Subject: Walking legs for our club's robot race

Hello,

Our robotics club wants to enter a race for two-legged walkers, and we need a pair of self-contained robot legs: no torso, arms or head. We want one, for our own use, and no more are planned. We can spend about €2,500 on everything, bought parts included.

The course is straight and level, on a dry indoor floor with taped cables across it. Each step should gain at least 50 mm, take no more than half a second and lift the foot 15 mm. A heat lasts up to 3 minutes, with at least 6 minutes' rest before the next. One charge should last an hour of heats and rests in turn. We want to charge the battery without taking anything apart.

Fully stretched, the robot may be 650 mm tall. Its body may be 280 mm wide over everything fixed to it, and the whole may weigh 2.75 kg, because pupils carry it.

It carries our own single-board computer: 85 × 56 mm, M2.5 holes at 58 × 49 mm, 5 V. We must be able to reach its network and USB sockets.

It will also wear the child's canvas shoes that are our club's badge. They are 149 mm long and 55 mm wide outside, with a 6 mm sole, and 43 mm high at the heel. For our balance software we need the load on heel and toe of each foot, and the tilt of the body.

One visible switch must stop all movement at once and leave the computer running, so that we keep the log. With the motors off it should stay up on both feet, and it must not damage itself if someone is holding it in the air at that moment.

Could you propose a design?

Regards,
The club's race team

## Design

**What the race asks of the legs**

I plan for 2.4 kg, or 23.5 N, all of it on one foot during a step. A heat is 180 s of walking and 360 s of rest, so drives may exceed their lasting torque while walking if the root mean square over 540 s stays below it. With one robot to build, no piece can repay tooling.

**Decisions**

1. **Four driven axes in each leg: hip roll, hip pitch, knee, ankle pitch.** Six would add yaw and ankle roll, and four more servos to pay for and carry. A straight course needs no yaw. Without ankle roll the robot can't stand on one leg; it rocks from foot to foot.

2. **A four-bar knee that moves the ankle nearly straight up.** Take a plain leg of two 160 mm links at the same working length, 308 mm from hip to ankle. Shortening it 19 mm with the knee alone throws the ankle about 49 mm fore or aft, so the hip must correct every lift. I use a 125 mm upper bar, a 135 mm driven arm and shin pivots 50 mm apart. Turning the drive from −63° to −71° lifts the ankle 19 mm and shifts it about 1 mm. The 130 g knee servo also stays up at the hip.

3. **Three sizes of bus servo.** I count a fifth of stall as lasting torque.
   - Knee: the body rises 19 mm for 8° of drive, a lever of 138 mm. With 2.0 kg carried, 19.6 N × 0.138 m = 2.7 N m. A rubber band gives back about 14 N × 0.077 m = 1.1 N m, leaving 1.6 N m. Over run and rest that is 1.6/√3 = 0.92 N m. The large servo lasts at 1.1 and stalls at 5.5; the middle one lasts at only 0.46.
   - Hip roll: 0.75 kg of pelvis at 40.5 mm and 0.8 kg of leg at 81 mm make 0.93 N m on the standing side. The root mean square in walking is 0.65, and over run and rest 0.65/√3 = 0.38 N m, against 0.46 lasting and 2.3 stall. Middle size.
   - Ankle: an estimated 0.95 N m at the end of a step, against 2.3 stall. That is twice its lasting 0.46, so its root mean square over run and rest has still to be worked out. Middle size.
   - Hip pitch: an estimated 0.28 N m, just its lasting torque, against 1.4 stall. Small size.

   Large servos throughout would cost more and weigh about 380 g more. The microcontroller enforces the duty and halts at 60 °C.

4. **A rubber band across each knee.** It stretches as the leg folds, so it carries the body with the power off. Around the resting crouch it stretches about 1 mm for every 3 mm that the body sinks. Its 23 N there therefore holds about 23/3 = 7.7 N a leg. Pelvis, hips and half the bars weigh about 1.4 kg, or 7 N a leg. A holding brake in its place would add mass and cost, and wouldn't help the knee in walking.

5. **An angle for the driven bar, flat strip for the upper bar.** The driven bar takes the knee's torque in bending. At stall, 4.9 N m reaches the section just beyond its clamp. Flat 28.6 × 2 mm strip has 19 mm³ there and would see about 258 MPa, past the yield of 6063-T6. The angle stays near 45 MPa. The upper bar has a pivot at each end and takes no drive torque. The band pulls on it sideways with only about 13 N, so strip serves.

6. **Plain pivots.** Acetal blocks and bushes turn in sintered nylon brackets. The motion is slow and a bush carries about 1 MPa, so ball bearings would only add cost. Two spring pins at each joint of bar and block or bracket keep the axes parallel; screws in clearance holes would not.

7. **Rubber stops before the dead point.** A lifted leg without power is straightened by its band. Two bumpers stop it at 18.5° of bend. The cut servo rail is tied to ground through 0.47 Ω, so the motors brake themselves. The leg should then arrive with 1.3 N m, or 2.1 N m with the pack unplugged (estimates). The upper bar yields at its bolt holes at 3.8 N m: 3.8 × 103/125 over 14.8 mm³ is 212 MPa.

8. **Load cells side by side in the shoe.** Two 80 mm bar cells end to end need 160 mm, and the shoe is 149 mm long outside. Side by side and pointing opposite ways they span 103 mm. Each is rated 5 kg, twice the robot's weight, with a set screw as overload stop. Nylon pads under their free ends have cups that fill toe and heel and hold the shoe.

9. **Two decks, with the battery on top.** The boards, 85 and 114 mm long, lie end to end on a 228 mm lower deck. The 28 mm battery can't share the 25 mm gap with them.

10. **One rocker switch for the drives.** It cuts the servo rail; the computer has its own 5 V supply. The switch stands beside the battery and no higher, so a fall doesn't land on it. It lands on the lithium pack, which can burn if crushed: a stiff cover, fixed to the upper deck and clear of the pack, must take the blow in place of the card.

**Making one robot**

- Laser-cut and bent 5052 aluminium: servo and hinge frames. Holes close to a bend are drilled afterwards.
- Sawn and drilled 6063 strip and angle: all bars.
- Sintered PA12: brackets, side frames, adapters, pads, switch stand. Their pockets and curved cups would be slow to mill.
- Acetal: blocks cut from plate, bushes turned from rod.
- Mild steel, zinc plated: foot riser, plate and shims.
- MDF decks and a card battery wrapper; a printed interface board.
- Bought: servos and idlers, cells, 11.1 V 4 Ah pack, microcontroller, tilt sensor, connectors, bands, fasteners.

**Wiring**

Each leg has two fused servo branches: the hips on 3 A, knee and ankle on 6 A. The knee is fed through both its plugs, because one is rated 3 A and the servo stalls at 4.1 A. Wrapped leads follow the bars. A loop over the heel gives the ankle its slack.

**Assembly and service**

1. Fix the roll servos under the lower deck, then mount the boards.
2. Build each hip block: bracket on side frame, small servo, adapter, large servo.
3. Pin and bolt the bars, then close the linkage with its bushes.
4. Build the foot, push its frame onto the ankle horn and screw it, then pull on the shoe.
5. Hook on the band and hang the leg on its roll horn.
6. Add upper deck, switch, battery and harness.

The linkage's bushes, the bands and the shoes come off without opening the hips. Unhook the bands before pulling any servo lead.

**Check against the brief**

| Target | Verdict |
|---|---|
| Height 650 mm | Met: 330 + 55 + 74 + 101 = 560 mm, carrying loop included |
| Body width 280 mm | Met: about 245 mm over the cable loops |
| Mass 2.75 kg | To be weighed: 2.1 kg is the design figure, up to 2.4 kg possible, and cover, latches and hub may add 0.2 kg, which makes 2.6 kg |
| Step 50 mm in 0.5 s | 59 mm (2 × 308 × sin 5.5°) in 0.4 s by geometry; gait to be tested |
| Lift 15 mm | About 18 mm by geometry; to be tested, also with a foot set down on a taped cable |
| 3 min heat, 6 min rest | Met as drawn, on calculation, for knee (0.92 of 1.1 N m) and hip roll (0.38 of 0.46). Cover, latches and hub take the knee to its limit, so its servo or band must change; ankle to be worked out, temperatures to be tested |
| One hour | To be tested: with a fifth left in the pack to spare its cells, 0.8 × 44 Wh / 35 W = 1.0 h, before latches and hub draw their share |
| Charging in place | Met: a charge lead hangs from the body |
| Computer and its sockets | Fit and network socket met. USB missed in part: one port serves the microcontroller, and plugs on the interface board stand in the way of the other three. A four-port hub on the port in use must serve the microcontroller and bring three sockets to the deck's edge |
| Shoes | Met: drawn at 149 × 55 mm, with the 103 mm of cells inside |
| Heel and toe load, tilt | Met: four cells, one inertial module |
| Stop switch | Drives cut at once, computer left on: met, by a red rocker seen and pressed from above. All movement at once: missed for a lifted leg, which its band still straightens onto the stops. Each driven bar needs a toothed latch that a spring closes and the servo rail holds open, and that bars only straightening; its strength, mass and price have to be worked out |
| Stays up unpowered | To be tested as drawn: the bands' margin at the knees is small, and hips and ankles rely on friction in their gears. Missed with cover, latches and hub, at 7.7 N against 8 N a leg: the bands must pull harder, with some to spare as rubber slackens |
| No damage when held up | Met on estimate with the switch off or the pack unplugged, at 1.3 and 2.1 N m against 3.8; to be tested |
| €2,500 | Not costed: all parts, with cover, latches and hub, have to be priced before release. Served by mixed servo sizes, stock sections, plain pivots and no tooling |

Weak spots that stay open:

- With a sole flat, the weight stays about 18 mm inboard of it, so the robot can't pause on one leg. Stopped in mid-step, it tips onto the lifted foot; whether it stays up with that leg latched short has to be worked out.
- Hip pitch has no margin over its lasting torque while walking; over run and rest it comes to 0.28/√3 = 0.16 N m.
- A servo whose own lead is pulled has no brake, and a leg let go from a crouch can then bend its upper bar. The knee's plugs must be locked in, or the bar made to bear that blow.
- The robot can't steer. How far it strays in a heat has to be tested, and I must ask the club how wide the course is.

Open points, which the model below doesn't show yet:

- Battery cover, knee latches and USB hub: all three hold up the release.
- Together they may weigh about 0.2 kg: with 2.2 kg carried, the knee needs (2.2 × 9.81 × 0.138 − 1.1)/√3 = 1.1 N m over run and rest, all that it lasts at. Each leg then carries about 7 + 1 = 8 N in the crouch against its band's 7.7 N, so the bands must pull harder. The torques of knees, hips and ankles and the blow on the bumpers must be worked out again.
- With them the robot may draw 0.8 × 44 = 35 W on average, which the estimate takes up already. If it measures more, the pack must grow within the same 0.2 kg.

design.py (build123d, millimetres) builds the pieces and their assembly, and ends with product, the parts list, where each made piece names the folder of its shop programs. Its other words: bodies: what moves as one, the first standing still; joins: how the copies of a body hold; joints: a tree, each at 0 in the pose drawn; stops: copies that meet at the end of a range; loops: pins that close a linkage; springs: their two ends; cables: drawn only; order: each copy with the way it comes from, and how far; show: about six seconds of the product at work; yearly: how many are made in a year; spec: the ratings, loads, sizes and flows of such a product; drives: what moves each axis; balances: it walks, flies, swims or balances. Part 1 of 3:

FILE: design.py
"""A torso-less walking biped: a two-deck pelvis and two legs with straight-line four-bar knees, in a pair of small shoes."""
import math
from collections import defaultdict
from types import SimpleNamespace

from build123d import *

# The robot faces +y. Every bracket, block and servo has its axis along its own x.

# ---------------------------------------------------------------- skeleton
hip_x = 40.5                    # middle of the pelvis to a roll axis
thigh_pivot = (-42.5, -22.5)    # upper bar's pivot from the hip pitch axis
knee_drive = 89                 # hip pitch axis to knee servo axis
upper_length = 125              # upper bar, pivot to pivot
driven_length = 132.5           # along the driven bar, knee servo axis to pivot
knee_pitch = 50                 # between the shin's two pivots
shin_length = 176               # upper knee pivot to ankle
ankle_height = 74

# ---------------------------------------------------------------- pose, degrees
lean, sway = 11, 1
roll_pose = {"right": -9, "left": 9.5}
pitch_pose = {"right": 18, "left": 23.5}
knee_pose = -88                 # driven bar against the hip block
limits = {"hip roll": (-20, 20), "hip pitch": (-25, 65), "knee": (-112.5, -53.5), "ankle": (-72, -2)}
stop_bend = 18.5                # without power the knee straightens until its block meets two bumpers, so far short of the dead point

# ---------------------------------------------------------------- duty, which the microcontroller's guard enforces
# It walks tall, where the knee needs least: 1.6 N m in the root mean square against a lasting 1.1, and the hip roll 0.65 against 0.46.
# Resting on both feet the bands carry it, so over a run and its rest these come to 0.93 and 0.38 N m.
walk_knee, lift_knee = -63, -71     # standing and swinging leg, measured like the pose
walk_pitch, step_pitch = 24, 5.5    # the hips' mean, which puts the weight 15 mm ahead of the ankles, and their swing each way
walk_seconds, rest_seconds = 180, 360
rest_celsius, resume_celsius = 60, 50       # of the hottest servo; the small ones cut out at 70, the others at 80

# ---------------------------------------------------------------- fasteners
clear = {2: 2.2, 2.5: 2.7, 3: 3.2, 4: 4.5, 5: 5.5}
coarse = {2: 0.4, 2.5: 0.45, 3: 0.5, 4: 0.7, 5: 0.8}
pan_head = {2: (4, 1.6), 2.5: (5, 2.1), 3: (5.6, 2.4)}
cap_head = {2: (3.8, 2, 1.5), 2.5: (4.5, 2.5, 2), 3: (5.5, 3, 2.5)}
button_head = {3: (5.7, 1.65, 2), 4: (7.6, 2.2, 2.5), 5: (9.5, 2.75, 3)}
nut_size = {2: (4, 1.6), 2.5: (5, 2), 3: (5.5, 2.4)}
washer_t = 0.5
# Two slotted spring pins at each end of a link hold the knee's axes parallel; they grip drilled and sintered holes without play
dowel_d, dowel_length, dowel_wall, dowel_slot = 2, 6, 0.4, 0.2
lead_in, fork_lead, fork_play = 0.3, 0.5, 0.3     # chamfers on shafts and on forks; a fork is so much wider than what it takes
grid = 8                        # hole pitch of the servo brackets
square = [(x, y) for x in (-grid, grid) for y in (-grid, grid)]
dowel_pair = [(0, -grid), (0, grid)]

# ---------------------------------------------------------------- bus servos: horn toward +x, tail toward -z
small = SimpleNamespace(width=32, head=11.5, tail=38.5, thick=34.6, ledge=16, flange=3.5, waist=12.35, rib=9.5, shoulder=-11, corner=2,
                        side_y=13.7, side_z=(14.5, 22.5, 30.5), tail_y=8, tail_z=36, screw=2,
                        span=40, horn_d=22, horn_t=3.5, circle=16, count=4, horn_screw=2)
medium = SimpleNamespace(width=35.6, head=12.5, tail=38.1, thick=35.5, ledge=15, flange=3.5, waist=13.5, rib=11.5, shoulder=12.5, corner=6,
                         side_y=15, side_z=(8, 25), tail_y=8.5, tail_z=34.5, screw=2.5,
                         span=41, horn_d=20.5, horn_t=3.5, circle=16, count=8, horn_screw=2, centre_screw=2.5)
large = SimpleNamespace(width=40.2, head=13, tail=48.1, thick=41, ledge=17.5, flange=4, waist=15.8, rib=13, shoulder=13, corner=7,
                        side_y=17.3, side_z=(8, 30), tail_y=11, tail_z=45, screw=2.5,
                        span=45, horn_d=28, horn_t=4, circle=22, count=8, horn_screw=2.5, centre_screw=3)
shaft_d, shaft_in, rear_thread = 6, 9, 8
boss_d, boss_h, well_depth = 8, 2, 1.5                        # a metal horn's raised centre, which is its frame's pilot; the plastic horn has a well
hub_d, hub_rim, hub_floor, hub_below = 8, 11, 1.8, 0.4        # idler bearing
horn_gap = 0.3                                                # an idler floats so far each way on its hub, and takes up its frame's scatter
tail_recess, tail_slot = (14, 9, 1), (5, 2, 2.5)
plug_size, plug_in, plug_grip = (9.9, 3.9, 8), 5, 0.04        # three-pin bus plug, 2.5 pitch

# ---------------------------------------------------------------- bent frames
hinge_t, frame_t = 1.9, 1.52    # stock gauges for 2 and 1.5, with an inside radius of one thickness
silver = SimpleNamespace(servo=medium, width=22, reach=30, tip=11, corner=4.5, bolt=2, windows=(14.3, 22), pinholes=(7.8, 18.5))
black = SimpleNamespace(servo=large, width=28, reach=27, tip=14, corner=13.5, bolt=2.5, windows=(), pinholes=None)
window_size, window_r, centre_hole, key_hole, pinhole_d = (9.5, 4), 0.6, 8.2, 5, 2
# A hinge frame slides over the horn's boss with 0.66 to spare and is pushed onto it; a spacer then fills the idler's side
idler_spacer_t = 2.66
frame_length, frame_height, frame_hole_z = 24, 9, 6
frame_inside = 2 * medium.ledge + fork_play
frame_outer = frame_inside / 2 + frame_t
frame_holes = (-medium.tail_y, -4.2, 4.2, medium.tail_y)      # along a flange; the inner two are spare
frame_seat = medium.side_y + frame_hole_z                     # servo's middle to the face that carries its frame
frame_along = sum(medium.side_z) / 2

# ---------------------------------------------------------------- grey brackets
u_width, u_leg, u_depth, u_reach, u_base = 48, 4, 25, 25, 6
u_tip, u_chamfer, u_fillet, u_floor = 11.5, 5.5, 3, 2.5
u_pocket, u_window, u_bore = 6.6, (9, 5), 8
u_slot = (16.9, 10, 5.2)        # tie slot in each corner: from x, high, wide
u_sink, u_spare_x = (4.3, 1.8), 15.5
# The knee's bumpers, 80 Shore A, take 0.47 J before the upper bar sees the 3.8 N m at which it would yield; the braked leg brings
# 0.15 J at most. They lie clear of the block's heel as it folds
bumper_width, bumper_length, bumper_from, bumper_seat, bumper_r = 8, 6, 7.2, 7.5, 0.5     # across, along; from the axis along the shin and toward the base
lug_lip, lug_tip, lug_root, pocket_play = 1, 3.5, 9.5, 0.1    # the lug under each bumper: its pocket's rim, and its height at tip and cheek
side_web, side_pad, ear_t, ear_gap, ear_end = 1.5, 1.8, 2, 0.5, 3     # side frame
flange_gap, nut_play = 0.3, 0.1
adapter_ear, adapter_width, ear_over = 2.5, 29, 3.5           # tail adapter
small_ear, large_ear = small.ledge + fork_play / 2, large.ledge + fork_play / 2
hip_drop = silver.reach + u_reach

# ---------------------------------------------------------------- bars and hinges
block_width, block_t, block_reach, block_back, block_r = 39.4, 8, 27.5, 5.5, 1
block_bolt, block_dowel, dowel_room = (7.5, 22), (10.5, 18), 1
anchor_at = 22
pivot_thread, anchor_thread, tap_room = 11, 7.5, 1.6          # the room runs from the thread's end to the drill's point
bush_d, bush_flange, bush_sink = 7.7, (11, 4), (6, 2.7)
bush_length = (u_width - block_width) / 2 + 0.3
bush_top = bush_length + bush_flange[1]
bush_chamfers = (0.3, 0.8)
seat_d, seat_depth, spigot_d, spigot_length = 5.5, 2.4, 5.45, 2     # a bush's spigot and its seat
knob_neck, knob_flange, knob_sink = 6.5, (13, 4.5), (6, 1.5)  # takes the slack band's whole width, under a lip as high as the band is thick
bar_width, bar_t, angle_leg = 28.575, 2, 15.875               # stock 1 1/8 in strip and 1 1/8 x 5/8 in angle
bar_short = 15                  # a bar ends this far from its pivot
plate_t, plate_width, plate_r = 2.66, 46, 1.5
driven_top = black.reach + plate_t
driven_drop = driven_top - block_t / 2
shin_top, shin_end = u_depth / 2, shin_length - 3
ankle_y = frame_seat - u_reach
peg_d, peg_length, peg_flange = 4.6, 10, (9.6, 1.5)           # the elastic's upper anchor
# Stretched to 1.85 times its length, each band pulls 23 N; 22 N in each leg carry the robot with the power off. The pull follows the weight
elastic_t, elastic_width = 1.8, 4.4

# ---------------------------------------------------------------- foot, inside the shoe
riser_size, riser_wall, riser_r = (30, 22.225, 15.875), 1.5, 2
foot_width, foot_ends, foot_r = 30, (-19, 53), 2.5
# The plate is cut away where it carries little: behind the riser, and over the toe cell, whose wires go down there. From x; y to y
foot_corner, foot_notch = (-1, -12), (2, 21, 43)
cell_length, cell_side, cell_end, cell_pitch = 80, 12.7, 5, 15
cell_x, toe_cell_y, heel_cell_y = 7.5, 0, 47                  # first fixed screw of each cell
shim_t, shim_length = 1.52, 25
# A set screw over each cell's free end is its overload stop: it is turned down to touch while the cell carries 5.5 kg
overload_stops, overload_gap, overload_screw = [(cell_x, 49), (-cell_x, -15.5)], 0.5, (3, 3)
lead_d, lead_hole, grommet_lip = 4, 6, (9, 1.5)               # both cells' wires run in one wrap through two grommets in the riser
cell_wire_d, cell_lead_d = 0.8, 1.8                           # one wire, and a cell's four together
pad_reach, pad_seat, pad_sink = 17, 1.2, (10, 3)              # from the seat's middle to the cup
cup_wall, cup_height, cup_stretch = 2, 30, 0.2                # the cups stretch the canvas
sole_t, canvas_t, toe_out = 6, 1.2, 4
riser_z = -silver.reach - riser_size[2]
lead_z = riser_z + riser_size[2] / 2
cell_z = riser_z - plate_t - shim_t
pad_height = cell_z - cell_side + ankle_height - sole_t
sole_heel, sole_toe, half_sole = -47, 102, 24
sole_plan = [(0, sole_heel), (18, -41), (25, -21), (25, 4), (27, 28), (30, 54), (27, 77), (16, 96), (0, sole_toe),
             (-14, 96), (-23, 78), (-25, 56), (-20, 30), (-19, 5), (-22, -21), (-17, -41)]
# height, heel, toe, share of the sole's width
sole_rows = [(0, sole_heel + 2, sole_toe - 2, 0.93), (2, sole_heel, sole_toe, 1), (sole_t, sole_heel, sole_toe, 1)]
shoe_rows = [(sole_t, -46, 101, 0.97), (14, -46, 100, 0.98), (23, -45, 95, 0.96), (30, -43, 82, 0.93), (37, -40, 58, 0.9), (43, -36, 34, 0.88)]
toe_walls = (1.2, 1.3, 2, 3.4, 4.6, 4.6)      # the canvas, measured level, as it slopes over the toe
seam_r = 1.3
binding_r, binding_row = 1, (41.7, -36.9, 39, 0.884)

# ---------------------------------------------------------------- pelvis, z from the roll axes
deck_size, deck_t, deck_gap = (228, 58), 5, 25
post_x, post_y, post_length = 109, 24.5, 40
lower_top = frame_seat + deck_t
upper_z = lower_top + deck_gap
upper_top = upper_z + deck_t
spacer_h, board_t = 5, 1.6
board_z = lower_top + spacer_h
pi_size, pi_x, pi_holes = (85, 56), 60.5, [(x, y) for x in (-19, 39) for y in (-post_y, post_y)]   # Raspberry Pi, 58 x 49
pi_header_x, pin_pitch, pin_side, pin_height, pin_foot = 10, 2.54, 0.64, 8.5, 0.2
usb_size, usb_y, lan_size, lan_y, socket_out = (17.4, 14.5, 15.5), (-19, -1), (21.3, 16, 13.5), 17.75, 2.2
board_size, board_r, board_x = (114, 56), 1, -46
board_holes = [(x, y) for x in (-53.5, 33) for y in (-post_y, post_y)]
# Sockets on the interface board: maker's type; width, thickness and depth; the kind of their plug
socket_kinds = {"Cell": ("JST S4B-PH-K", (9.9, 4.8, 7.6), "Sensor"), "Gyro": ("JST B4B-PH-K", (9.9, 4.8, 6), "Sensor"),
                "Leg": ("JST S4P-VH", (15.8, 8.5, 15.4), "Leg"), "Battery": ("XT30PW-M", (10.2, 5.2, 13.1), "Battery"),
                "Charge": ("JST S4B-XH-A", (12.4, 6.1, 11.5), "Charge"), "Supply": ("JST B2B-XH-A", (7.4, 5.8, 7), "Supply"),
                "Stop": ("JST B2B-PH-K", (5.9, 4.5, 6), "Stop")}
# Their plugs: name, poles, pitch, length inside and outside the socket
plug_kinds = {"Sensor": ("JST PHR-4 plug, 2 A", 4, 2, 4.6, 2.3), "Leg": ("JST VHR-4N plug, 10 A", 4, 3.96, 9.4, 3.6),
              "Battery": ("XT30U-F plug, 15 A, 30 A peak", 2, 5, 5.5, 6.9), "Charge": ("JST XHP-4 plug, 3 A", 4, 2.5, 4.8, 2.8),
              "Supply": ("JST XHP-2 plug, 3 A", 2, 2.5, 4.8, 2.8), "Stop": ("JST PHR-2 plug, 2 A", 2, 2, 4.6, 2.3)}
socket_wall, key_width = 0.6, 2
pin_holes = {"Leg": (1.7, 13.5), "Battery": (2.7, 13.2)}      # for the heavy sockets' pins: across, and behind the mouth
# Each socket's kind, the middle of its mouth in the board's x and y, and the way it faces. Nothing tall stands before the network socket
FRONT, BACK, LEFT, TOP = (0, 1, 0), (0, -1, 0), (-1, 0, 0), (0, 0, 1)
board_sockets = {"right heel": ("Cell", (-44, 28), FRONT), "right toe": ("Cell", (-32.9, 28), FRONT),
                 "left heel": ("Cell", (-57, -9), LEFT), "left toe": ("Cell", (-57, 9), LEFT),
                 "left leg": ("Leg", (-18.8, 28), FRONT), "right leg": ("Leg", (-1.8, 28), FRONT), "battery": ("Battery", (14, 28), FRONT),
                 "charge": ("Charge", (50, -28), BACK), "computer": ("Supply", (42.4, -7.6), TOP), "gyro": ("Gyro", (37.5, -14.6), TOP),
                 "stop": ("Stop", (26.2, 9), TOP)}
wire_links = {"supply": ((-10.8, -6.7), (-36, -6.7)), "SCL": ((-26, -6.9), (17, -21.5)), "SDA": ((-22.5, -6.9), (17, -24.5))}     # from pad to pad
nano_size, nano_at, nano_lift, nano_rows = (43.2, 17.8, 1.2), (-25.4, -18), 2.5, 15.24      # Arduino Nano, on its headers
nano_pins = [((k - 7) * pin_pitch, way * nano_rows / 2) for k in range(15) for way in (-1, 1)]
pin_hole, solder_tail = 1, 1.5  # for a header's pin, and how far that stands out under its board
micro_socket, micro_tongue, micro_grip = (8, 5.6, 3), (6.85, 5, 1.8), (10.6, 12, 6.5)      # micro USB type B: across, along, thick
pi_supply_at = (31.9, 26)
imu_size, imu_at, imu_holes, imu_row = (21, 16), (4, -28.5), [(-7.6, 5.3), (7.6, 5.3)], -6.5
imu_z = frame_seat - spacer_h - board_t
battery_size, battery_x = (145, 42, 28), 10.5                 # inside the wrapper, whose ends it leaves empty
wrapper_size, card_t, pack_x = (196, 29), 1, 3
pack_tape, card_play, card_r = (100, 25), 1.5, 1              # foam tape, in a window of the card, keeps the pack from sliding; room round it and round the stand
card_hole = (-76, 19, 7)        # in the front wall, for the pack's black lead: x, height, across
pack_ties = (-54, 71)
strap_x, strap_width, strap_t = -16, 20, 2
tie_t, tie_width, tie_head = 1.1, 3.6, (6.5, 5, 6)
thigh_tie_at, shin_tie_at, frame_tie_x = 31, 76, 17.5
crossing_eye, crossing_tail, tail_droop = (16, 8), 78, 9
bundle_d, bus_d = 5.5, 4.5
cell_plug_size, cell_latch = (10.2, 2.6, 28), (4, 1.2, 10)
cell_plug_rise = 14             # from the shin's end: the leads keep 15 mm from the foot at its limit
tape_size = (22, 3, 20)         # foam tape under the cell plugs
lead_plug_size, lead_sleeve = (13, 8, 17), (9, 6, 14)
# The stop switch and the fuse stand in the wrapper's empty left end, rocker and cap up. They lie inside the deck's outline and no higher
# than the pack, so a fall reaches neither, and 15 and 13 mm from it
switch_rim, switch_cut, switch_depth, switch_tilt = (21, 15, 2), (19.4, 13), 12.5, 10
switch_tab, switch_tabs = (0.8, 4.8, 7.5), (0, 7)
stand_size, stand_wall, stand_foot, stand_at = (17.4, 26, 24), 2, (31, 2.5), (-86, -6)      # the foot's width and thickness
stand_screws = [(x, y) for x in (-12, 12) for y in (-9, 9)]
stand_lead_hole = 9             # in the deck, under the switch's tabs
holder_size, holder_cap, holder_r, holder_tie_z = (30, 12, 12), (19, 9, 14), 2, 10          # in-line fuse holder
holder_at = (-90, stand_at[1] + (stand_size[1] + holder_size[1]) / 2)


def ring(servo, count):
    """Horn screws on the servo's bolt circle, as (y, z)."""
    return [(servo.circle / 2 * math.sin(math.tau * k / count), servo.circle / 2 * math.cos(math.tau * k / count)) for k in range(count)]


def side_holes(servo):
    return [(y, -z) for y in (-servo.side_y, servo.side_y) for z in servo.side_z]


def tail_holes(servo):
    return [(y, -servo.tail_z) for y in (-servo.tail_y, servo.tail_y)]


def horn_seat(servo):
    return servo.span / 2 - servo.horn_t - horn_gap


def sockets(servo):
    """The two bus sockets, each with z pointing out of its mouth."""
    if servo is large:
        return [Location(Plane((5, way * servo.waist, -33), x_dir=(1, 0, 0), z_dir=(0, way, 0))) for way in (-1, 1)]
    return [Location(Plane((-servo.thick / 2, y, -24), x_dir=(0, 0, 1), z_dir=(-1, 0, 0))) for y in (-3.5, 3.5)]


UP = (Align.CENTER, Align.CENTER, Align.MIN)
DOWN = (Align.CENTER, Align.CENTER, Align.MAX)


# ================================================================ standard parts
def make_screw(standard, d, length):
    with BuildPart() as screw:
        head_d, head_h, *key = {"ISO7045": pan_head, "ISO4762": cap_head, "ISO7380": button_head}[standard][d]
        Cylinder(head_d / 2, head_h, align=UP)
        fillet(screw.edges().sort_by(Axis.Z)[-1], head_h * (0.1 if standard == "ISO4762" else 0.6))
        Cylinder(d / 2, length, align=DOWN)
        with BuildSketch(Plane.XY.offset(head_h)):
            if key:
                RegularPolygon(key[0] / 2, 6, major_radius=False)
            else:
                Rectangle(head_d / 2, d / 4)
                Rectangle(d / 4, head_d / 2)
        extrude(amount=-0.55 * head_h, mode=Mode.SUBTRACT)
    return screw.part


def make_nut(d):
    with BuildPart() as nut:
        with BuildSketch():
            RegularPolygon(nut_size[d][0] / 2, 6, major_radius=False)
            Circle(d / 2, mode=Mode.SUBTRACT)
        extrude(amount=nut_size[d][1])
    return nut.part


def make_set_screw(d, length):
    with BuildPart() as screw:
        Cylinder(d / 2, length, align=DOWN)
        chamfer(screw.edges().sort_by(Axis.Z)[0], d / 8)
        with BuildSketch():
            RegularPolygon(d / 4, 6, major_radius=False)
        extrude(amount=-0.4 * d, mode=Mode.SUBTRACT)
    return screw.part


def make_dowel():
    with BuildPart() as dowel:
        Cylinder(dowel_d / 2, dowel_length, align=UP)
        chamfer(dowel.edges().filter_by(GeomType.CIRCLE), dowel_wall / 2)
        Hole(dowel_d / 2 - dowel_wall)
        Box(dowel_slot, dowel_d, dowel_length, align=(Align.CENTER, Align.MAX, Align.MIN), mode=Mode.SUBTRACT)
    return dowel.part


def make_sleeve(outside, bore, length):
    """Washers and board spacers."""
    with BuildPart() as sleeve:
        Cylinder(outside / 2, length, align=UP)
        Hole(bore / 2)
    return sleeve.part


# ================================================================ servos
def make_servo_case(s):
    body_end = s.tail_z - s.screw / 2 - 0.25
    rib_end = s.tail_z - 3.5 - (s is not medium)
    with BuildPart() as case:
        with BuildSketch(Plane.YZ) as body:
            with Locations((0, (s.head - body_end) / 2)):
                Rectangle(2 * s.waist, s.head + body_end)
            fillet(body.vertices().group_by(Axis.Y)[-1], 7)
        extrude(amount=s.ledge, both=True)
        with BuildSketch(Plane.YZ.offset(s.ledge)) as flange:  # mounting flanges, front and back
            with Locations((0, (s.shoulder - s.tail) / 2)):
                Rectangle(s.width, s.shoulder + s.tail)
            chamfer(flange.vertices().group_by(Axis.Y)[-1], s.corner)
            chamfer(flange.vertices().group_by(Axis.Y)[0], 2)
        mirror(extrude(amount=-s.flange), Plane.YZ)
        rims = case.faces().filter_by(Axis.X).sort_by(Axis.X)
        chamfer([*rims[0].edges(), *rims[-1].edges()], fork_lead)
        with BuildSketch(Plane.YZ):  # gear cover and back cover
            with Locations((0, (s.head - 1 - rib_end) / 2)):
                RectangleRounded(2 * s.rib, s.head - 1 + rib_end, 5)
        extrude(amount=s.thick / 2, both=True)
        with BuildSketch(Plane.YZ.offset(s.ledge - s.flange - 1)):  # seams between the case's three shells
            add(offset(body.sketch_local, 1, mode=Mode.PRIVATE))
            add(offset(body.sketch_local, -0.4, mode=Mode.PRIVATE), mode=Mode.SUBTRACT)
        mirror(extrude(amount=-0.5, mode=Mode.SUBTRACT), Plane.YZ, mode=Mode.SUBTRACT)
        with BuildSketch(Plane.YZ):
            with Locations(*side_holes(s), *tail_holes(s)):
                Circle(s.screw / 2)
        extrude(amount=s.thick, both=True, mode=Mode.SUBTRACT)
        with Locations(Plane.YZ.offset(horn_seat(s))):
            Cylinder(s.horn_d / 2 + 0.3, s.thick, align=UP, mode=Mode.SUBTRACT)
            Cylinder(shaft_d / 2 + 0.03, shaft_in, align=DOWN, mode=Mode.SUBTRACT)
        if s is small:  # boss for the idler bush
            with Locations(Plane.ZY.offset(s.ledge)):
                Cylinder(5, block_width / 2 - s.ledge, align=UP)
            with Locations(Plane.ZY.offset(block_width / 2)):
                Cylinder(seat_d / 2, seat_depth, align=DOWN, mode=Mode.SUBTRACT)
        else:
            with Locations((0, 0, -body_end)):
                Box(*tail_recess, align=UP, mode=Mode.SUBTRACT)
                with GridLocations(0, tail_recess[1] - tail_slot[1], 1, 2):
                    Box(*tail_slot, align=UP, mode=Mode.SUBTRACT)
            with Locations(Plane.ZY.offset(horn_seat(s))):
                Cylinder(s.horn_d / 2 + 0.3, s.thick, align=UP, mode=Mode.SUBTRACT)
        with Locations(Plane.ZY.offset(horn_seat(s) - rear_thread)):
            Cylinder(3 / 2, s.thick, align=UP, mode=Mode.SUBTRACT)
        with Locations(*sockets(s)):
            Box(plug_size[0], plug_size[1] - plug_grip, plug_in, align=DOWN, mode=Mode.SUBTRACT)
    return case.part


def make_servo_horn(s):
    with BuildPart() as horn:
        with BuildSketch(Plane.YZ.offset(s.span / 2)):
            Circle(s.horn_d / 2)
            with Locations(*ring(s, s.count)):
                Circle(s.horn_screw / 2, mode=Mode.SUBTRACT)
        extrude(amount=-s.horn_t)
        chamfer(horn.faces().sort_by(Axis.X)[-1].outer_wire().edges(), fork_lead)
        with Locations(Plane.YZ.offset(s.span / 2)):
            Cylinder(shaft_d / 2, s.horn_t + horn_gap + shaft_in, align=DOWN)
            if s is small:
                Cylinder(boss_d / 2, well_depth, align=DOWN, mode=Mode.SUBTRACT)
            else:
                Cylinder(boss_d / 2, boss_h, align=UP)
        if s is not small:
            chamfer(horn.faces().sort_by(Axis.X)[-1].edges(), lead_in)
            with Locations(Plane.YZ.offset(s.span / 2 + boss_h)):
                Hole(s.centre_screw / 2, boss_h + rear_thread)
    return horn.part


def make_idler_disc(s):
    with BuildPart() as disc:
        with BuildSketch(Plane.YZ.offset(-s.span / 2)):
            Circle(s.horn_d / 2)
            Circle(hub_d / 2 + 0.03, mode=Mode.SUBTRACT)
            with Locations(*ring(s, 4)):
                Circle(s.horn_screw / 2, mode=Mode.SUBTRACT)
        extrude(amount=s.horn_t)
        chamfer(disc.faces().sort_by(Axis.X)[0].outer_wire().edges(), fork_lead)
        with Locations(Plane.ZY.offset(s.span / 2)):
            Cylinder(hub_rim / 2 + 0.1, hub_below + 1 + horn_gap, align=DOWN, mode=Mode.SUBTRACT)
    return disc.part


def make_idler_hub(s):
    with BuildPart() as hub:
        with Locations(Plane.ZY.offset(s.span / 2 - hub_below)):
            Cylinder(hub_d / 2, s.horn_t + horn_gap - hub_below, align=DOWN)
            Cylinder(hub_rim / 2, 1, align=DOWN)
            CounterBoreHole(clear[3] / 2, 3, s.horn_t + horn_gap - hub_below - hub_floor)
    return hub.part


def make_servo_plug():
    with BuildPart() as plug:
        with Locations((0, 0, -plug_in)):
            Box(*plug_size, align=UP)
        with BuildSketch(Plane.XY.offset(plug_size[2] - plug_in)):
            with GridLocations(2.5, 0, 3, 1):
                Rectangle(1.8, 2.4)
        extrude(amount=-1.5, mode=Mode.SUBTRACT)
    return plug.part


# ================================================================ bent frames
def channel(inside, height, t):
    """Section of a bent U that stands on y = 0."""
    with BuildSketch() as section:
        Rectangle(inside + 2 * t, height, align=(Align.CENTER, Align.MIN))
        fillet(section.vertices().group_by(Axis.Y)[0], 2 * t)
        with BuildSketch(mode=Mode.SUBTRACT) as room:
            with Locations((0, t)):
                Rectangle(inside, height, align=(Align.CENTER, Align.MIN))
            fillet(room.vertices().group_by(Axis.Y)[0], t)
    return section.sketch


def cheek_holes(s):
    """Centre hole and number of screws, on the horn's side and on the idler's."""
    return {1: (centre_hole, s.count), -1: (key_hole, 4)}


def frame_dowels(f):
    return dowel_pair if f is black else []


def make_hinge_frame(f):
    """Only the horn's cheek, on +x, has a hole that takes the boss, so the frame fits one way round."""
    s = f.servo
    with BuildPart() as frame:
        section = Pos(-idler_spacer_t / 2, -f.reach) * channel(s.span + idler_spacer_t, f.reach + f.tip, hinge_t)
        extrude(Plane.XZ * section, amount=f.width / 2, both=True)
        with BuildSketch(Plane.YZ) as cheek:
            with Locations((0, f.tip)):
                Rectangle(f.width, f.reach + f.tip, align=(Align.CENTER, Align.MAX))
            (chamfer if f is silver else fillet)(cheek.vertices().group_by(Axis.Y)[-1], f.corner)
            if f.windows:
                with Locations(*[(0, -z) for z in f.windows]):
                    RectangleRounded(*window_size, window_r, mode=Mode.SUBTRACT)
                with Locations(*[(y, -f.pinholes[1]) for y in (-f.pinholes[0], f.pinholes[0])]):
                    Circle(pinhole_d / 2, mode=Mode.SUBTRACT)
        extrude(amount=s.span, both=True, mode=Mode.INTERSECT)
        for way, (middle, count) in cheek_holes(s).items():
            with BuildSketch(Plane.YZ):
                Circle(middle / 2)
                with Locations(*ring(s, count)):
                    Circle(clear[s.horn_screw] / 2)
            extrude(amount=way * s.span, mode=Mode.SUBTRACT)
        with BuildSketch(Plane.XY.offset(-f.reach)):
            with Locations(*square):
                Circle(clear[f.bolt] / 2)
            for at in frame_dowels(f):
                with Locations(at):
                    Circle(dowel_d / 2)
        extrude(amount=hinge_t, mode=Mode.SUBTRACT)
    return frame.part


def make_idler_spacer(f):
    with BuildPart() as spacer:
        with BuildSketch():
            Circle(f.width / 2)
            Circle(centre_hole / 2, mode=Mode.SUBTRACT)
            with Locations(*ring(f.servo, 4)):
                Circle(clear[f.servo.horn_screw] / 2, mode=Mode.SUBTRACT)
        extrude(amount=idler_spacer_t)
    return spacer.part


def make_servo_frame():
    """Holds a medium servo by its side or by its tail."""
    with BuildPart() as frame:
        extrude(Plane.XZ * channel(frame_inside, frame_height, frame_t), amount=frame_length / 2, both=True)
        with Locations(*square):
            Hole(clear[2.5] / 2)
        with Locations(*[Plane.YZ * Pos(y, frame_hole_z) for y in frame_holes]):
            Hole(clear[2.5] / 2)
    return frame.part


# ================================================================ grey brackets
def make_u_bracket(stop=False):
    """The knee bracket has a lug inside each cheek, with a pocket for a bumper."""
    inner, gap = u_base - u_reach, u_width / 2 - u_leg
    with BuildPart() as bracket:
        with BuildSketch(Plane.XZ) as section:
            with Locations((0, -u_reach)):
                Rectangle(u_width, u_reach + u_tip, align=(Align.CENTER, Align.MIN))
            chamfer(section.vertices().group_by(Axis.Y)[0], u_chamfer)
            with Locations((0, inner + u_reach)):
                RectangleRounded(u_width - 2 * u_leg, 2 * u_reach, u_fillet, mode=Mode.SUBTRACT)
        extrude(amount=u_depth / 2, both=True)
        with BuildSketch(Plane.YZ):
            Circle(u_tip)
            Polygon((-u_depth / 2, -u_reach), (u_depth / 2, -u_reach), (u_depth / 2, inner), (u_tip, 0), (-u_tip, 0), (-u_depth / 2, inner), align=None)
            Circle(u_bore / 2, mode=Mode.SUBTRACT)
            with Locations(*ring(small, 4), *[(y, -13) for y in (-grid, grid)]):
                Circle(clear[2] / 2, mode=Mode.SUBTRACT)
        extrude(amount=u_width, both=True, mode=Mode.INTERSECT)
        with BuildSketch():  # lead-in round the cheeks' tips
            Polygon((gap, u_tip - fork_lead), (gap + 2 * fork_lead, u_tip + fork_lead), (gap, u_tip + fork_lead), align=None)
        mirror(revolve(axis=Axis.X, revolution_arc=180, mode=Mode.SUBTRACT), Plane.YZ, mode=Mode.SUBTRACT)
        with Locations(Plane.YZ.offset(u_width / 2), Plane.ZY.offset(u_width / 2)):
            CounterSinkHole(u_bore / 2, u_bore / 2 + lead_in, u_leg, 90)
        with BuildSketch(Plane.YZ.offset(u_width / 2)):  # horn screws sink into the cheeks
            with Locations(*ring(small, 4)):
                Circle(u_sink[0] / 2)
        mirror(extrude(amount=-u_sink[1], mode=Mode.SUBTRACT), Plane.YZ, mode=Mode.SUBTRACT)
        with BuildSketch(Plane.XY.offset(u_floor - u_reach)):  # pockets between the ribs of the base
            with Locations(*square, (0, -grid), (0, grid)):
                RectangleRounded(u_pocket, u_pocket, 1)
            with Locations((-9, 0), (9, 0)):
                RectangleRounded(u_pocket, u_pocket, 1)
            with GridLocations(2 * u_spare_x, 2 * grid, 2, 2):
                RectangleRounded(3.8, u_pocket, 1)
        extrude(amount=u_base, mode=Mode.SUBTRACT)
        with BuildSketch(Plane.XY.offset(-u_reach)):
            Rectangle(*u_window)
            with Locations(*square, (-grid, 0), (grid, 0)):
                Circle(clear[2] / 2)
            with GridLocations(2 * u_spare_x, 2 * grid, 2, 2):
                Circle(clear[2] / 2)
            with Locations(*dowel_pair):
                Circle(dowel_d / 2)
        extrude(amount=u_base, mode=Mode.SUBTRACT)
        with Locations(*[(way * (u_slot[0] + u_leg), 0, -u_reach) for way in (-1, 1)]):
            Box(2 * u_leg, u_slot[2], u_slot[1], align=UP, mode=Mode.SUBTRACT)
        if stop:
            middle, tip, rim = bumper_from + bumper_length / 2, gap - bumper_width, lug_lip - bumper_seat
            with BuildSketch(Plane.XZ.offset(middle)):
                Polygon((gap, rim), (tip, rim), (tip, rim - lug_tip), (gap, rim - lug_root), align=None)
                mirror(about=Plane.YZ)
            extrude(amount=bumper_length / 2 + lug_lip, both=True)
            with Locations((0, -middle, -bumper_seat)):
                Box(2 * gap, bumper_length + pocket_play, lug_lip, align=UP, mode=Mode.SUBTRACT)
    return bracket.part


def bumper_outline():
    """Corners in the knee bracket's y and z, anticlockwise. The top lies flat against the knee block as that arrives."""
    tilt = math.radians(stop_bend)
    near, far = bumper_from, bumper_from + bumper_length
    return [(-far, -bumper_seat), (-near, -bumper_seat), *[(-y, y * math.tan(tilt) - block_t / 2 / math.cos(tilt)) for y in (near, far)]]


def make_knee_bumper():
    with BuildPart() as bumper:
        with BuildSketch() as outline:
            Polygon(*bumper_outline(), align=None)
            fillet(outline.vertices(), bumper_r)
        extrude(amount=bumper_width)
    return bumper.part


side_frame_holes = [(-small.side_y, -z) for z in small.side_z]


def fork_mouth(half, end, way):
    """What the lead-in takes off a fork that is 2 * half wide inside, ends at y = end and opens toward way."""
    with BuildSketch() as mouth:
        with Locations((0, end)):
            Trapezoid(2 * (half + fork_lead), fork_lead, 45, align=(Align.CENTER, Align.MIN), rotation=90 + 90 * way)
    return mouth.sketch


def make_side_frame():
    """Carries the upper bar's bracket on the side of the hip pitch servo. The pad between the servo's flanges holds its nuts captive."""
    back, top, bottom = -small.width / 2, ear_end - small.side_z[0], -ear_end - small.side_z[-1]
    with BuildPart() as frame:
        with Locations((0, back - side_web / 2, thigh_pivot[1])):
            Box(2 * (small_ear + ear_t), side_web, u_depth - 2)
        with BuildSketch(Plane.XZ.offset(-back)):
            with Locations((0, thigh_pivot[1])):
                Rectangle(2 * (small.ledge - small.flange - flange_gap), u_depth - 2)
                with Locations(*square):
                    RegularPolygon((nut_size[2][0] + nut_play) / 2, 6, major_radius=False, mode=Mode.SUBTRACT)
        extrude(amount=-side_pad)
        with BuildSketch(Plane.YZ.offset(small_ear)) as ear:
            with Locations((back, top)):
                Rectangle(-back - small.rib - ear_gap, top - bottom, align=(Align.MIN, Align.MAX))
            fillet(ear.vertices().group_by(Axis.X)[-1], ear_end)
            with Locations(*side_frame_holes):
                Circle(clear[2] / 2, mode=Mode.SUBTRACT)
        mirror(extrude(amount=ear_t), Plane.YZ)
        with BuildSketch(Plane.XY.offset(thigh_pivot[1])):
            add(fork_mouth(small_ear, -small.rib - ear_gap, 1))
        extrude(amount=u_depth, both=True, mode=Mode.SUBTRACT)
        with BuildSketch(Plane.XZ.offset(-back)):
            with Locations((0, thigh_pivot[1])):
                Rectangle(*u_window)
                with Locations(*square):
                    Circle(clear[2] / 2)
                with Locations(*dowel_pair):
                    Circle(dowel_d / 2)
        extrude(amount=side_pad, both=True, mode=Mode.SUBTRACT)
    return frame.part


def make_tail_adapter():
    """Joins the hip pitch servo and the knee servo tail to tail."""
    top, bottom = -small.tail, large.tail - knee_drive
    with BuildPart() as adapter:
        with Locations((0, 0, bottom)):
            Box(2 * (large_ear + adapter_ear), adapter_width, top - bottom, align=UP)
            Box(*u_window, 2 * u_base, mode=Mode.SUBTRACT)
        with BuildSketch(Plane.YZ.offset(small_ear)) as upper:
            with Locations((0, top)):
                Rectangle(2 * small.tail_y + 7, small.tail - small.tail_z + ear_over, align=(Align.CENTER, Align.MIN))
            fillet(upper.vertices().group_by(Axis.Y)[-1], 2.5)
            with Locations(*tail_holes(small)):
                Circle(clear[2] / 2, mode=Mode.SUBTRACT)
        mirror(extrude(amount=ear_t), Plane.YZ)
        with BuildSketch(Plane.YZ.offset(large_ear)) as lower:
            with Locations((0, bottom)):
                Rectangle(adapter_width, large.tail - large.tail_z + ear_over, align=(Align.CENTER, Align.MAX))
            fillet(lower.vertices().group_by(Axis.Y)[0], 2.5)
            with Locations(*[(y, -z - knee_drive) for y, z in tail_holes(large)]):
                Circle(clear[2.5] / 2, mode=Mode.SUBTRACT)
        mirror(extrude(amount=adapter_ear), Plane.YZ)
        with BuildSketch(Plane.XZ):
            add(fork_mouth(small_ear, ear_over - small.tail_z, 1))
            add(fork_mouth(large_ear, large.tail_z - knee_drive - ear_over, -1))
        extrude(amount=adapter_width, both=True, mode=Mode.SUBTRACT)
    return adapter.part


# ================================================================ bars and hinges
block_bolts, block_dowels = ([(-x, y), (x, y)] for x, y in (block_bolt, block_dowel))
dowel_depth = dowel_length - bar_t + dowel_room
upper_holes, upper_dowels = ([(x, y) for x, end in points for y in (end, upper_length - end)] for points in (block_bolts, block_dowels))
driven_holes, driven_dowels = ([(x, driven_length - end) for x, end in points] for points in (block_bolts, block_dowels))
shin_dowels = [(x, y + at) for at in (0, knee_pitch) for x, y in dowel_pair]
shin_holes = [(x, y + at) for at in (0, knee_pitch) for x, y in square]
ankle_holes = [(x, y + shin_length - frame_along) for x, y in square]


def block_taps(anchor):
    """Tapped holes in a block's edges: side, place along it, depth."""
    return [(way, 0, pivot_thread) for way in (-1, 1)] + [(anchor, anchor_at, anchor_thread)] * abs(anchor)


def point_height(d):
    """Of a twist drill's point."""
    return 0.3 * d


def make_hinge_block(anchor=0):
    """Lies flat on its bar and reaches toward +y. A knee block has a third tapped hole, for the elastic, on the side given."""
    with BuildPart() as block:
        with BuildSketch():
            with Locations((0, (block_reach - block_back) / 2)):
                RectangleRounded(block_width, block_reach + block_back, block_r)
            with Locations(*block_bolts):
                Circle(clear[3] / 2, mode=Mode.SUBTRACT)
        extrude(amount=block_t / 2, both=True)
        with Locations(*[Plane((x, y, -block_t / 2), z_dir=(0, 0, -1)) for x, y in block_dowels]):
            Hole(dowel_d / 2, dowel_depth)
        for way, y, depth in block_taps(anchor):
            with Locations(Plane((way * block_width / 2, y, 0), z_dir=(way, 0, 0))):
                Hole(3 / 2, depth)
                Hole(2.5 / 2, depth + tap_room - point_height(2.5))
        for way in (-1, 1):
            with Locations(Plane((way * (block_width / 2 - seat_depth), 0, 0), z_dir=(way, 0, 0))):
                Cylinder(seat_d / 2, seat_depth, align=UP, mode=Mode.SUBTRACT)
                Cone(0, seat_d / 2, point_height(seat_d), align=DOWN, mode=Mode.SUBTRACT)
    return block.part


def make_pivot_bush():
    """Centred by its spigot and screwed tight against a block; the bracket's cheek turns on its shank."""
    with BuildPart() as bush:
        Cylinder(spigot_d / 2, spigot_length, align=UP)
        chamfer(bush.edges().sort_by(Axis.Z)[0], bush_chamfers[0])
        with Locations((0, 0, spigot_length)):
            Cylinder(bush_d / 2, bush_length, align=UP)
        with Locations((0, 0, spigot_length + bush_length)):
            Cylinder(bush_flange[0] / 2, bush_flange[1], align=UP)
        chamfer(bush.edges().sort_by(Axis.Z)[-1], bush_chamfers[1])
        with Locations((0, 0, spigot_length + bush_top)):
            CounterBoreHole(clear[3] / 2, bush_sink[0] / 2, bush_sink[1])
    return bush.part


def make_elastic_knob():
    with BuildPart() as knob:
        Cylinder(bush_d / 2, knob_neck, align=UP)
        chamfer(knob.edges().sort_by(Axis.Z)[0], bush_chamfers[0])
        with Locations((0, 0, knob_neck)):
            Cylinder(knob_flange[0] / 2, knob_flange[1], align=UP)
        chamfer(knob.edges().sort_by(Axis.Z)[-1], bush_chamfers[1])
        with Locations((0, 0, knob_neck + knob_flange[1])):
            CounterBoreHole(clear[3] / 2, knob_sink[0] / 2, knob_sink[1])
    return knob.part


def make_elastic_peg():
    with BuildPart() as peg:
        Cylinder(peg_d / 2, peg_length, align=UP)
        with Locations((0, 0, peg_length)):
            Cylinder(peg_flange[0] / 2, peg_flange[1], align=UP)
        chamfer([peg.edges().filter_by(GeomType.CIRCLE).sort_by(Axis.Z)[k] for k in (0, -1)], lead_in)
        Hole(clear[2.5] / 2)
    return peg.part


def make_bar(start, end, holes, flange=0):
    """Strip along y, from z = 0 to its thickness. With flange 1 or -1 it is an angle whose short leg stands up on that side."""
    with BuildPart() as bar:
        with BuildSketch(Plane.XZ.offset(-start)):
            Rectangle(bar_width, bar_t, align=(Align.CENTER, Align.MIN))
            if flange:
                with Locations((flange * (bar_width - bar_t) / 2, 0)):
                    Rectangle(bar_t, angle_leg, align=(Align.CENTER, Align.MIN))
        extrude(amount=start - end)
        for d, points in holes.items():
            with Locations(*points):
                Hole(d / 2)
    return bar.part


bars = {"upper": (bar_short, upper_length - bar_short, {clear[3]: upper_holes, dowel_d: upper_dowels}),
        "driven": (-black.width / 2, driven_length - bar_short, {clear[2.5]: square, clear[3]: driven_holes, dowel_d: dowel_pair + driven_dowels}),
        "shin": (-shin_top, shin_end, {clear[2]: shin_holes, clear[2.5]: ankle_holes, dowel_d: shin_dowels})}


def make_upper_bar():
    return make_bar(*bars["upper"])


def make_driven_bar(side):
    return make_bar(*bars["driven"], flange=side)


def make_shin(side):
    return make_bar(*bars["shin"], flange=-side)


def make_plate(size, t, holes, r=plate_r):
    """A flat piece with round holes, given by their diameters."""
    with BuildPart() as plate:
        with BuildSketch():
            RectangleRounded(*size, r)
            for d, points in holes.items():
                with Locations(*points):
                    Circle(d / 2, mode=Mode.SUBTRACT)
        extrude(amount=t)
    return plate.part


def make_bar_plate():
    return make_plate((plate_width, black.width), plate_t, {clear[2.5]: square, clear[2]: dowel_pair})


def make_elastic(length):
    """A rubber band, stretched from the peg at z = 0 to the knob on the knee block."""
    with BuildPart() as band:
        for grow, mode in ((elastic_t, Mode.ADD), (0, Mode.SUBTRACT)):
            a, b = peg_d / 2 + grow, bush_d / 2 + grow
            s = (b - a) / length
            c = math.sqrt(1 - s * s)
            with BuildSketch(Plane.YZ):
                with BuildLine():
                    ThreePointArc((-a * c, -a * s), (0, -a), (a * c, -a * s))
                    Line((a * c, -a * s), (b * c, length - b * s))
                    ThreePointArc((b * c, length - b * s), (0, length + b), (-b * c, length - b * s))
                    Line((-b * c, length - b * s), (-a * c, -a * s))
                make_face()
            extrude(amount=elastic_width / 2, both=True, mode=mode)
    return band.part


# ================================================================ foot
cell_screws = [(cell_x, toe_cell_y), (cell_x, toe_cell_y + cell_pitch), (-cell_x, heel_cell_y), (-cell_x, heel_cell_y - cell_pitch)]
cell_free = cell_length - 2 * cell_end - cell_pitch
cell_holes = {4: (0, cell_pitch), 5: (cell_free, cell_free + cell_pitch)}
shim_holes = [(0, -cell_pitch / 2), (0, cell_pitch / 2)]
riser_relief = 8.5
lead_tie_y = (riser_size[1] + tie_head[2]) / 2 + grommet_lip[1]


def make_foot_riser():
    length, width, height = riser_size
    with BuildPart() as riser:
        with BuildSketch(Plane.YZ):
            RectangleRounded(width, height, riser_r)
            RectangleRounded(width - 2 * riser_wall, height - 2 * riser_wall, riser_r - riser_wall, mode=Mode.SUBTRACT)
        extrude(amount=length / 2, both=True)
        with Locations(*square):
            Hole(clear[2] / 2)
        with Locations(cell_screws[0]):  # room for the head of a cell screw
            Cylinder(riser_relief / 2, height, align=DOWN, mode=Mode.SUBTRACT)
        with Locations(Plane.XZ):
            Hole(lead_hole / 2)
    return riser.part


def make_grommet():
    """The wall's outer face lies on z = 0."""
    with BuildPart() as grommet:
        with Locations((0, 0, 0), (0, 0, -riser_wall - grommet_lip[1])):
            Cylinder(grommet_lip[0] / 2, grommet_lip[1], align=UP)
        fillet(grommet.edges().filter_by(GeomType.CIRCLE), 0.4 * grommet_lip[1])
        Cylinder(lead_hole / 2, riser_wall, align=DOWN)
        Hole(lead_d / 2)
    return grommet.part


def foot_outline():
    """Corners, anticlockwise."""
    half, (rear, front), (corner_x, corner_y), (notch_x, notch_from, notch_to) = foot_width / 2, foot_ends, foot_corner, foot_notch
    return [(-half, rear), (corner_x, rear), (corner_x, corner_y), (half, corner_y), (half, notch_from), (notch_x, notch_from),
            (notch_x, notch_to), (half, notch_to), (half, front), (-half, front)]


def make_foot_plate():
    with BuildPart() as plate:
        with BuildSketch() as outline:
            Polygon(*foot_outline(), align=None)
            fillet(outline.vertices(), foot_r)
        extrude(amount=plate_t)
        for d, points in ((clear[4], cell_screws), (2, square), (overload_screw[0], overload_stops)):
            with Locations(*points):
                Hole(d / 2)
    return plate.part


def make_cell_shim():
    return make_plate((cell_side, shim_length), shim_t, {clear[4]: shim_holes})


def make_load_cell():
    """Bar cell, 80 x 12.7 x 12.7: two M4 at the fixed end, two M5 at the free end."""
    middle = cell_length / 2 - cell_end
    with BuildPart() as cell:
        with Locations((0, middle)):
            Box(cell_side, cell_length, cell_side, align=DOWN)
        with BuildSketch(Plane.YZ):
            with Locations((middle - 4, -cell_side / 2), (middle + 4, -cell_side / 2)):
                Circle(5.2)
        extrude(amount=cell_side, both=True, mode=Mode.SUBTRACT)
        for d, places in cell_holes.items():
            with Locations(*[(0, y) for y in places]):
                Hole(d / 2)
    return cell.part


def shoe_outline(side, z, heel, toe, share):
    points = [(side * x * share, heel + (y - sole_heel) * (toe - heel) / (sole_toe - sole_heel), z) for x, y in sole_plan]
    return Wire([Edge.make_spline(points, periodic=True, parameters=list(range(len(points) + 1)))])


def make_shoe_sole(side):
    with BuildPart() as sole:
        loft([Face(shoe_outline(side, *row)) for row in sole_rows], ruled=True)
    return sole.part


def shoe_inside(side, inset=0):
    """Sections of the room in a shoe, set in by so much."""
    return [Face(shoe_outline(side, z + lift, heel + canvas_t + inset, toe - wall * (1 + inset / canvas_t), share - (canvas_t + inset) / half_sole))
            for (z, heel, toe, share), wall, lift in zip(shoe_rows, toe_walls, (-0.2, 0, 0, 0, 0, 0.2))]


def make_shoe_upper(side):
    with BuildPart() as upper:
        loft([Face(shoe_outline(side, *row)) for row in shoe_rows])
        seam = Edge.make_spline([(0, heel + 0.5, z) for z, heel, _, _ in shoe_rows]).trim(0.02, 0.98)
        add(Solid.sweep(Face(Wire.make_circle(seam_r, Plane(seam @ 0, z_dir=seam % 0))), seam))
        binding = shoe_outline(side, *binding_row).edge()
        add(Solid.sweep(Face(Wire.make_circle(binding_r, Plane(binding @ 0, z_dir=binding % 0))), binding))
        loft(shoe_inside(side), mode=Mode.SUBTRACT)
    return upper.part


pad_seats = {"toe": (cell_x, toe_cell_y + cell_free + cell_pitch / 2), "heel": (-cell_x, heel_cell_y - cell_free - cell_pitch / 2)}

def make_pad(side, end):
    """Under a cell's free end, with a seat that leaves the cell room to bend. Its cup fills the toe or the heel: the shoe is stretched over the two."""
    (x, y), way = pad_seats[end], 1 if end == "toe" else -1
    insole = Pos(0, 0, -sole_t) * Rot(0, 0, -side * toe_out)
    outward = (Align.CENTER, Align.MIN if way > 0 else Align.MAX, Align.MIN)
    with BuildPart() as pad:
        loft([insole * section for section in shoe_inside(side, -cup_stretch)])
        with BuildPart(mode=Mode.INTERSECT):
            with Locations((0, y + way * pad_reach, 0)):
                Box(4 * half_sole, 2 * pad_reach, cup_height, align=outward)
            loft([insole * section for section in shoe_inside(side, cup_wall)], mode=Mode.SUBTRACT)
            with Locations((0, y - way * pad_reach, 0)):
                Box(4 * half_sole, 4 * pad_reach, pad_height - pad_seat, align=outward)
        with BuildSketch():
            with Locations((x, y)):
                RectangleRounded(cell_side, shim_length + 3, 2)
        extrude(amount=pad_height)
        with Locations(*[Pos(x, y + along) * Rot(180, 0, 0) for _, along in shim_holes]):
            CounterBoreHole(clear[5] / 2, pad_sink[0] / 2, pad_sink[1])
    return pad.part


# ================================================================ pelvis
posts = [(x, y) for x in (-post_x, post_x) for y in (-post_y, post_y)]
pi_screws = [(pi_x + x, y) for x, y in pi_holes]
board_screws = [(board_x + x, y) for x, y in board_holes]
imu_screws = [(imu_at[0] + x, imu_at[1] + y) for x, y in imu_holes]
frame_screws = {side: [(side * (hip_x - frame_along) + x, y) for x, y in square] for side in (1, -1)}
stand_holes = [(stand_at[0] + x, stand_at[1] + y) for x, y in stand_screws]
stand_lead_at = (stand_at[0], stand_at[1] + sum(switch_tabs) / 2)
deck_holes = {"upper": {clear[3]: posts, clear[2.5]: stand_holes, stand_lead_hole: [stand_lead_at]},
              "lower": {clear[3]: posts, clear[2.5]: pi_screws + board_screws + imu_screws + frame_screws[1] + frame_screws[-1]}}
deck_r = 0.5


def make_deck(which):
    return make_plate(deck_size, deck_t, deck_holes[which], deck_r)


def make_interface_board():
    holes = defaultdict(list, {clear[2.5]: list(board_holes), pin_hole: [(nano_at[0] + x, nano_at[1] + y) for x, y in nano_pins]})
    for kind, (x, y), _ in board_sockets.values():
        if kind in pin_holes:
            (d, behind), (_, poles, pitch, *_) = pin_holes[kind], plug_kinds[kind]
            holes[d] += [(x + (k - (poles - 1) / 2) * pitch, y - behind) for k in range(poles)]
    return make_plate(board_size, board_t, holes, board_r)


# micro USB mouths, facing their own +y
pi_supply_mouth = Pos(pi_supply_at[0], pi_supply_at[1] + micro_socket[1] / 2, board_t + micro_socket[2] / 2)
nano_mouth = Pos(nano_size[0] / 2 + 1, 0, nano_lift + nano_size[2] + micro_socket[2] / 2) * Rot(0, 0, -90)


def micro_room():
    with BuildPart() as room:
        Box(*micro_tongue[:2], micro_tongue[2] - plug_grip, align=(Align.CENTER, Align.MAX, Align.CENTER))
    return room.part


def make_computer_board():
    with BuildPart() as board:
        add(make_plate(pi_size, board_t, {clear[2.5]: pi_holes}, 3))
        with Locations((0, 0, board_t)):
            for x, y, size in ((15, -3, (14, 14, 1.2)), (-14, -6, (9, 9, 1)), (10.5, 23, (15, 11.5, 6.2)), (*pi_supply_at, micro_socket),
                               (-11, 22, (7, 12, 6)), (39, 0, (3, 22, 5.5)), (-2.5, 16.5, (3, 22, 5.5))):  # chips and small sockets
                with Locations((x, y)):
                    Box(*size, align=UP)
        with Locations(pi_supply_mouth):
            add(micro_room(), mode=Mode.SUBTRACT)
        with Locations((pi_header_x, -post_y)):  # the header's solder tails
            with GridLocations(pin_pitch, pin_pitch, 20, 2):
                Box(pin_side, pin_side, board_t, align=DOWN)
    return board.part


def make_microcontroller():
    with BuildPart() as module:
        with GridLocations(0, nano_rows, 1, 2):
            Box(15 * pin_pitch, pin_pitch, nano_lift, align=UP)
        with Locations(*nano_pins):
            Box(pin_side, pin_side, board_t + solder_tail, align=DOWN)
        with Locations((0, 0, nano_lift)):
            Box(*nano_size, align=UP)
        with Locations((0, 0, nano_lift + nano_size[2])):
            Box(7, 7, 1, align=UP)
        with Locations(nano_mouth):
            Box(*micro_socket, align=(Align.CENTER, Align.MAX, Align.CENTER))
            add(micro_room(), mode=Mode.SUBTRACT)
    return module.part


def make_micro_plug():
    with BuildPart() as plug:
        Box(*micro_tongue, align=(Align.CENTER, Align.MAX, Align.CENTER))
        Box(*micro_grip, align=(Align.CENTER, Align.MIN, Align.CENTER))
    return plug.part


def make_board_socket(kind):
    """Its mouth faces +z, with a keyway in the +y wall."""
    _, (width, thick, depth), plug = socket_kinds[kind]
    inside = plug_kinds[plug][3]
    with BuildPart() as socket:
        Box(width, thick, depth, align=DOWN)
        Box(width - 2 * socket_wall, thick - 2 * socket_wall - plug_grip, inside, align=DOWN, mode=Mode.SUBTRACT)
        with Locations((0, thick / 2)):
            Box(key_width + 0.2, thick, inside, align=DOWN, mode=Mode.SUBTRACT)
    return socket.part


def make_board_plug(kind):
    _, poles, pitch, inside, outside = plug_kinds[kind]
    width, thick, _ = next(size for _, size, plug in socket_kinds.values() if plug == kind)
    with BuildPart() as plug:
        Box(width - 2 * socket_wall, thick - 2 * socket_wall, inside, align=DOWN)
        with Locations((0, thick / 4)):
            Box(key_width, thick / 2, inside, align=DOWN)
        Box(width, thick - 2 * socket_wall, outside, align=UP)
        with BuildSketch(Plane.XY.offset(outside)):
            with GridLocations(pitch, 0, poles, 1):
                Rectangle(0.7 * pitch, thick / 2)
        extrude(amount=-1, mode=Mode.SUBTRACT)
    return plug.part


def make_switch_housing():
    """Snaps into a cut-out, with its rim on z = 0."""
    end = switch_cut[0] / 2 - 0.3
    with BuildPart() as housing:
        Box(*switch_rim, align=UP)
        fillet(housing.edges().filter_by(Axis.Z), 1)
        Box(2 * end + 0.1, switch_cut[1] - 0.3, switch_depth, align=DOWN)
        with BuildSketch(Plane.XZ):  # snap wedges
            Polygon((end, -0.8), (end + 0.75, -2.9), (end, -8), align=None)
            mirror(about=Plane.YZ)
        extrude(amount=3, both=True)
        with Locations((0, 0, switch_rim[2])):  # well and pivots for the rocker
            Box(switch_cut[0] - 2.5, switch_cut[1] - 1.7, switch_depth / 2, align=DOWN, mode=Mode.SUBTRACT)
        with Locations(Pos(0, 0, switch_rim[2] / 2) * Rot(90, 0, 0)):
            Cylinder(0.65, switch_cut[1] - 0.8, mode=Mode.SUBTRACT)
        with Locations(*[(x, 0, -switch_depth) for x in switch_tabs]):
            Box(*switch_tab, align=DOWN)
    return housing.part


def make_switch_rocker():
    """Tipped to off, in its housing's coordinates."""
    r, top = switch_cut[0] / 2 - 1.4, switch_rim[2] / 2 + 0.3
    tip = top + r * math.tan(math.radians(switch_tilt))
    with BuildPart() as rocker:
        with BuildSketch(Plane.XZ):
            with Locations(Pos(0, switch_rim[2] / 2) * Rot(0, 0, switch_tilt)):
                Circle(r)
                Polygon((0, top), (-r, tip), (-r, -2), (r, -2), (r, tip), align=None, mode=Mode.INTERSECT)
        extrude(amount=switch_cut[1] / 2 - 1, both=True)
        with Locations((0, 0, switch_rim[2] / 2)):
            Cylinder(0.6, switch_cut[1] - 0.9, rotation=(90, 0, 0))
    return rocker.part


def make_switch_stand():
    """A box on a foot with a screw at each corner; the switch lies along y, and its leads leave through the deck."""
    width, length, height = stand_size
    with BuildPart() as stand:
        with BuildSketch():
            RectangleRounded(stand_foot[0], length, stand_wall)
        extrude(amount=stand_foot[1])
        with BuildSketch():
            RectangleRounded(width, length, stand_wall)
        extrude(amount=height)
        Box(width - 2 * stand_wall, length - 2 * stand_wall, height - stand_wall, align=UP, mode=Mode.SUBTRACT)
        Box(*switch_cut[::-1], height, align=UP, mode=Mode.SUBTRACT)
        with Locations(*stand_screws):
            Hole(clear[2.5] / 2)
    return stand.part


def make_usb_socket():
    with BuildPart() as socket:
        Box(*usb_size, align=(Align.MIN, Align.CENTER, Align.MIN))
        with Locations((0, 0, 4), (0, 0, 12)):  # USB type A, 12.5 x 5.1
            Box(2 * 9, 12.5, 5.1 - plug_grip, mode=Mode.SUBTRACT)
        with Locations(*[(x, y, z) for x in (5, 12) for y in (-usb_size[1] / 2, usb_size[1] / 2) for z in (4, 12)]):
            Box(2.5, 0.8, 2, mode=Mode.SUBTRACT)
    return socket.part


def make_network_socket():
    with BuildPart() as socket:
        Box(*lan_size, align=(Align.MIN, Align.CENTER, Align.MIN))
        with Locations((0, 0, 7)):  # RJ45
            Box(2 * 14, 11.9, 8.3, mode=Mode.SUBTRACT)
    return socket.part


def make_usb_plug():
    with BuildPart() as plug:
        Box(9, 12.5, 5.1, align=(Align.MIN, Align.CENTER, Align.CENTER))
        Box(13, 14, 6.5, align=(Align.MAX, Align.CENTER, Align.CENTER))
    return plug.part


def make_header_strip():
    with BuildPart() as strip:
        Box(20 * pin_pitch, 2 * pin_pitch, pin_pitch - pin_foot, align=UP)
        with GridLocations(pin_pitch, pin_pitch, 20, 2):
            Box(pin_side, pin_side, 2 * pin_pitch, mode=Mode.SUBTRACT)
    return strip.part


def make_header_pins():
    with BuildPart() as pins:
        Box(19 * pin_pitch + pin_side, pin_pitch + pin_side, pin_foot, align=UP)  # the solder under the strip
        with GridLocations(pin_pitch, pin_pitch, 20, 2):
            Box(pin_side, pin_side, pin_height, align=UP)
    return pins.part


def make_gyro_board():
    with BuildPart() as board:
        add(make_plate(imu_size, board_t, {clear[2.5]: imu_holes}, 1))
        Box(4, 4, 1, align=DOWN)
        with Locations((0, imu_row, board_t)):
            Box(8 * pin_pitch, pin_pitch, pin_pitch, align=UP)
            with GridLocations(pin_pitch, 0, 8, 1):
                Box(pin_side, pin_side, pin_height, align=UP)
                Box(pin_side, pin_side, board_t + solder_tail, align=DOWN)
    return board.part


def make_gyro_plug():
    with BuildPart() as plug:
        Box(4 * pin_pitch, pin_pitch, 14, align=UP)
        with GridLocations(pin_pitch, 0, 4, 1):
            Box(pin_side, pin_side - plug_grip, 7, align=UP, mode=Mode.SUBTRACT)
    return plug.part


def make_cell_plug():
    with BuildPart() as plug:
        Box(*cell_plug_size)
        with Locations((0, cell_plug_size[1] / 2, 0), (0, -cell_plug_size[1] / 2, 0)):
            Box(cell_plug_size[0], 0.6, 0.5, mode=Mode.SUBTRACT)
        with Locations((0, -cell_plug_size[1] / 2, cell_latch[2] / 4)):
            Box(*cell_latch, align=(Align.CENTER, Align.MAX, Align.CENTER))
    return plug.part


def make_plug_tape():
    with BuildPart() as tape:
        Box(*tape_size, align=(Align.CENTER, Align.MAX, Align.MIN))
    return tape.part


def make_lead_plug():
    with BuildPart() as plug:
        Box(*lead_plug_size, align=DOWN)
        Box(*lead_sleeve, align=UP)  # shrunk over the solder joints
        fillet(plug.edges().filter_by(Axis.Z), 1.5)
        with Locations((-3, 0, -lead_plug_size[2]), (3, 0, -lead_plug_size[2])):
            Box(4.2, 5, 14, mode=Mode.SUBTRACT)
    return plug.part


def make_fuse_holder():
    with BuildPart() as holder:
        Box(*holder_size, align=UP)
        with Locations((0, 0, holder_size[2])):
            Box(*holder_cap, align=UP)
        fillet(holder.edges().filter_by(Axis.Z), holder_r)
    return holder.part


def make_battery():
    with BuildPart() as battery:
        Box(*battery_size, align=UP)
        fillet(battery.edges().filter_by(Axis.X), 2)
    return battery.part


def make_pack_tape():
    with BuildPart() as tape:
        Box(*pack_tape, card_t, align=UP)
    return tape.part


# in the wrapper's floor: the tape's window, and a notch for the stand, as far as this x and so wide
card_window = tuple(size + 2 * card_play for size in pack_tape)
card_notch = (stand_at[0] + stand_foot[0] / 2 + card_play - pack_x, battery_size[1] - 2 * card_play)
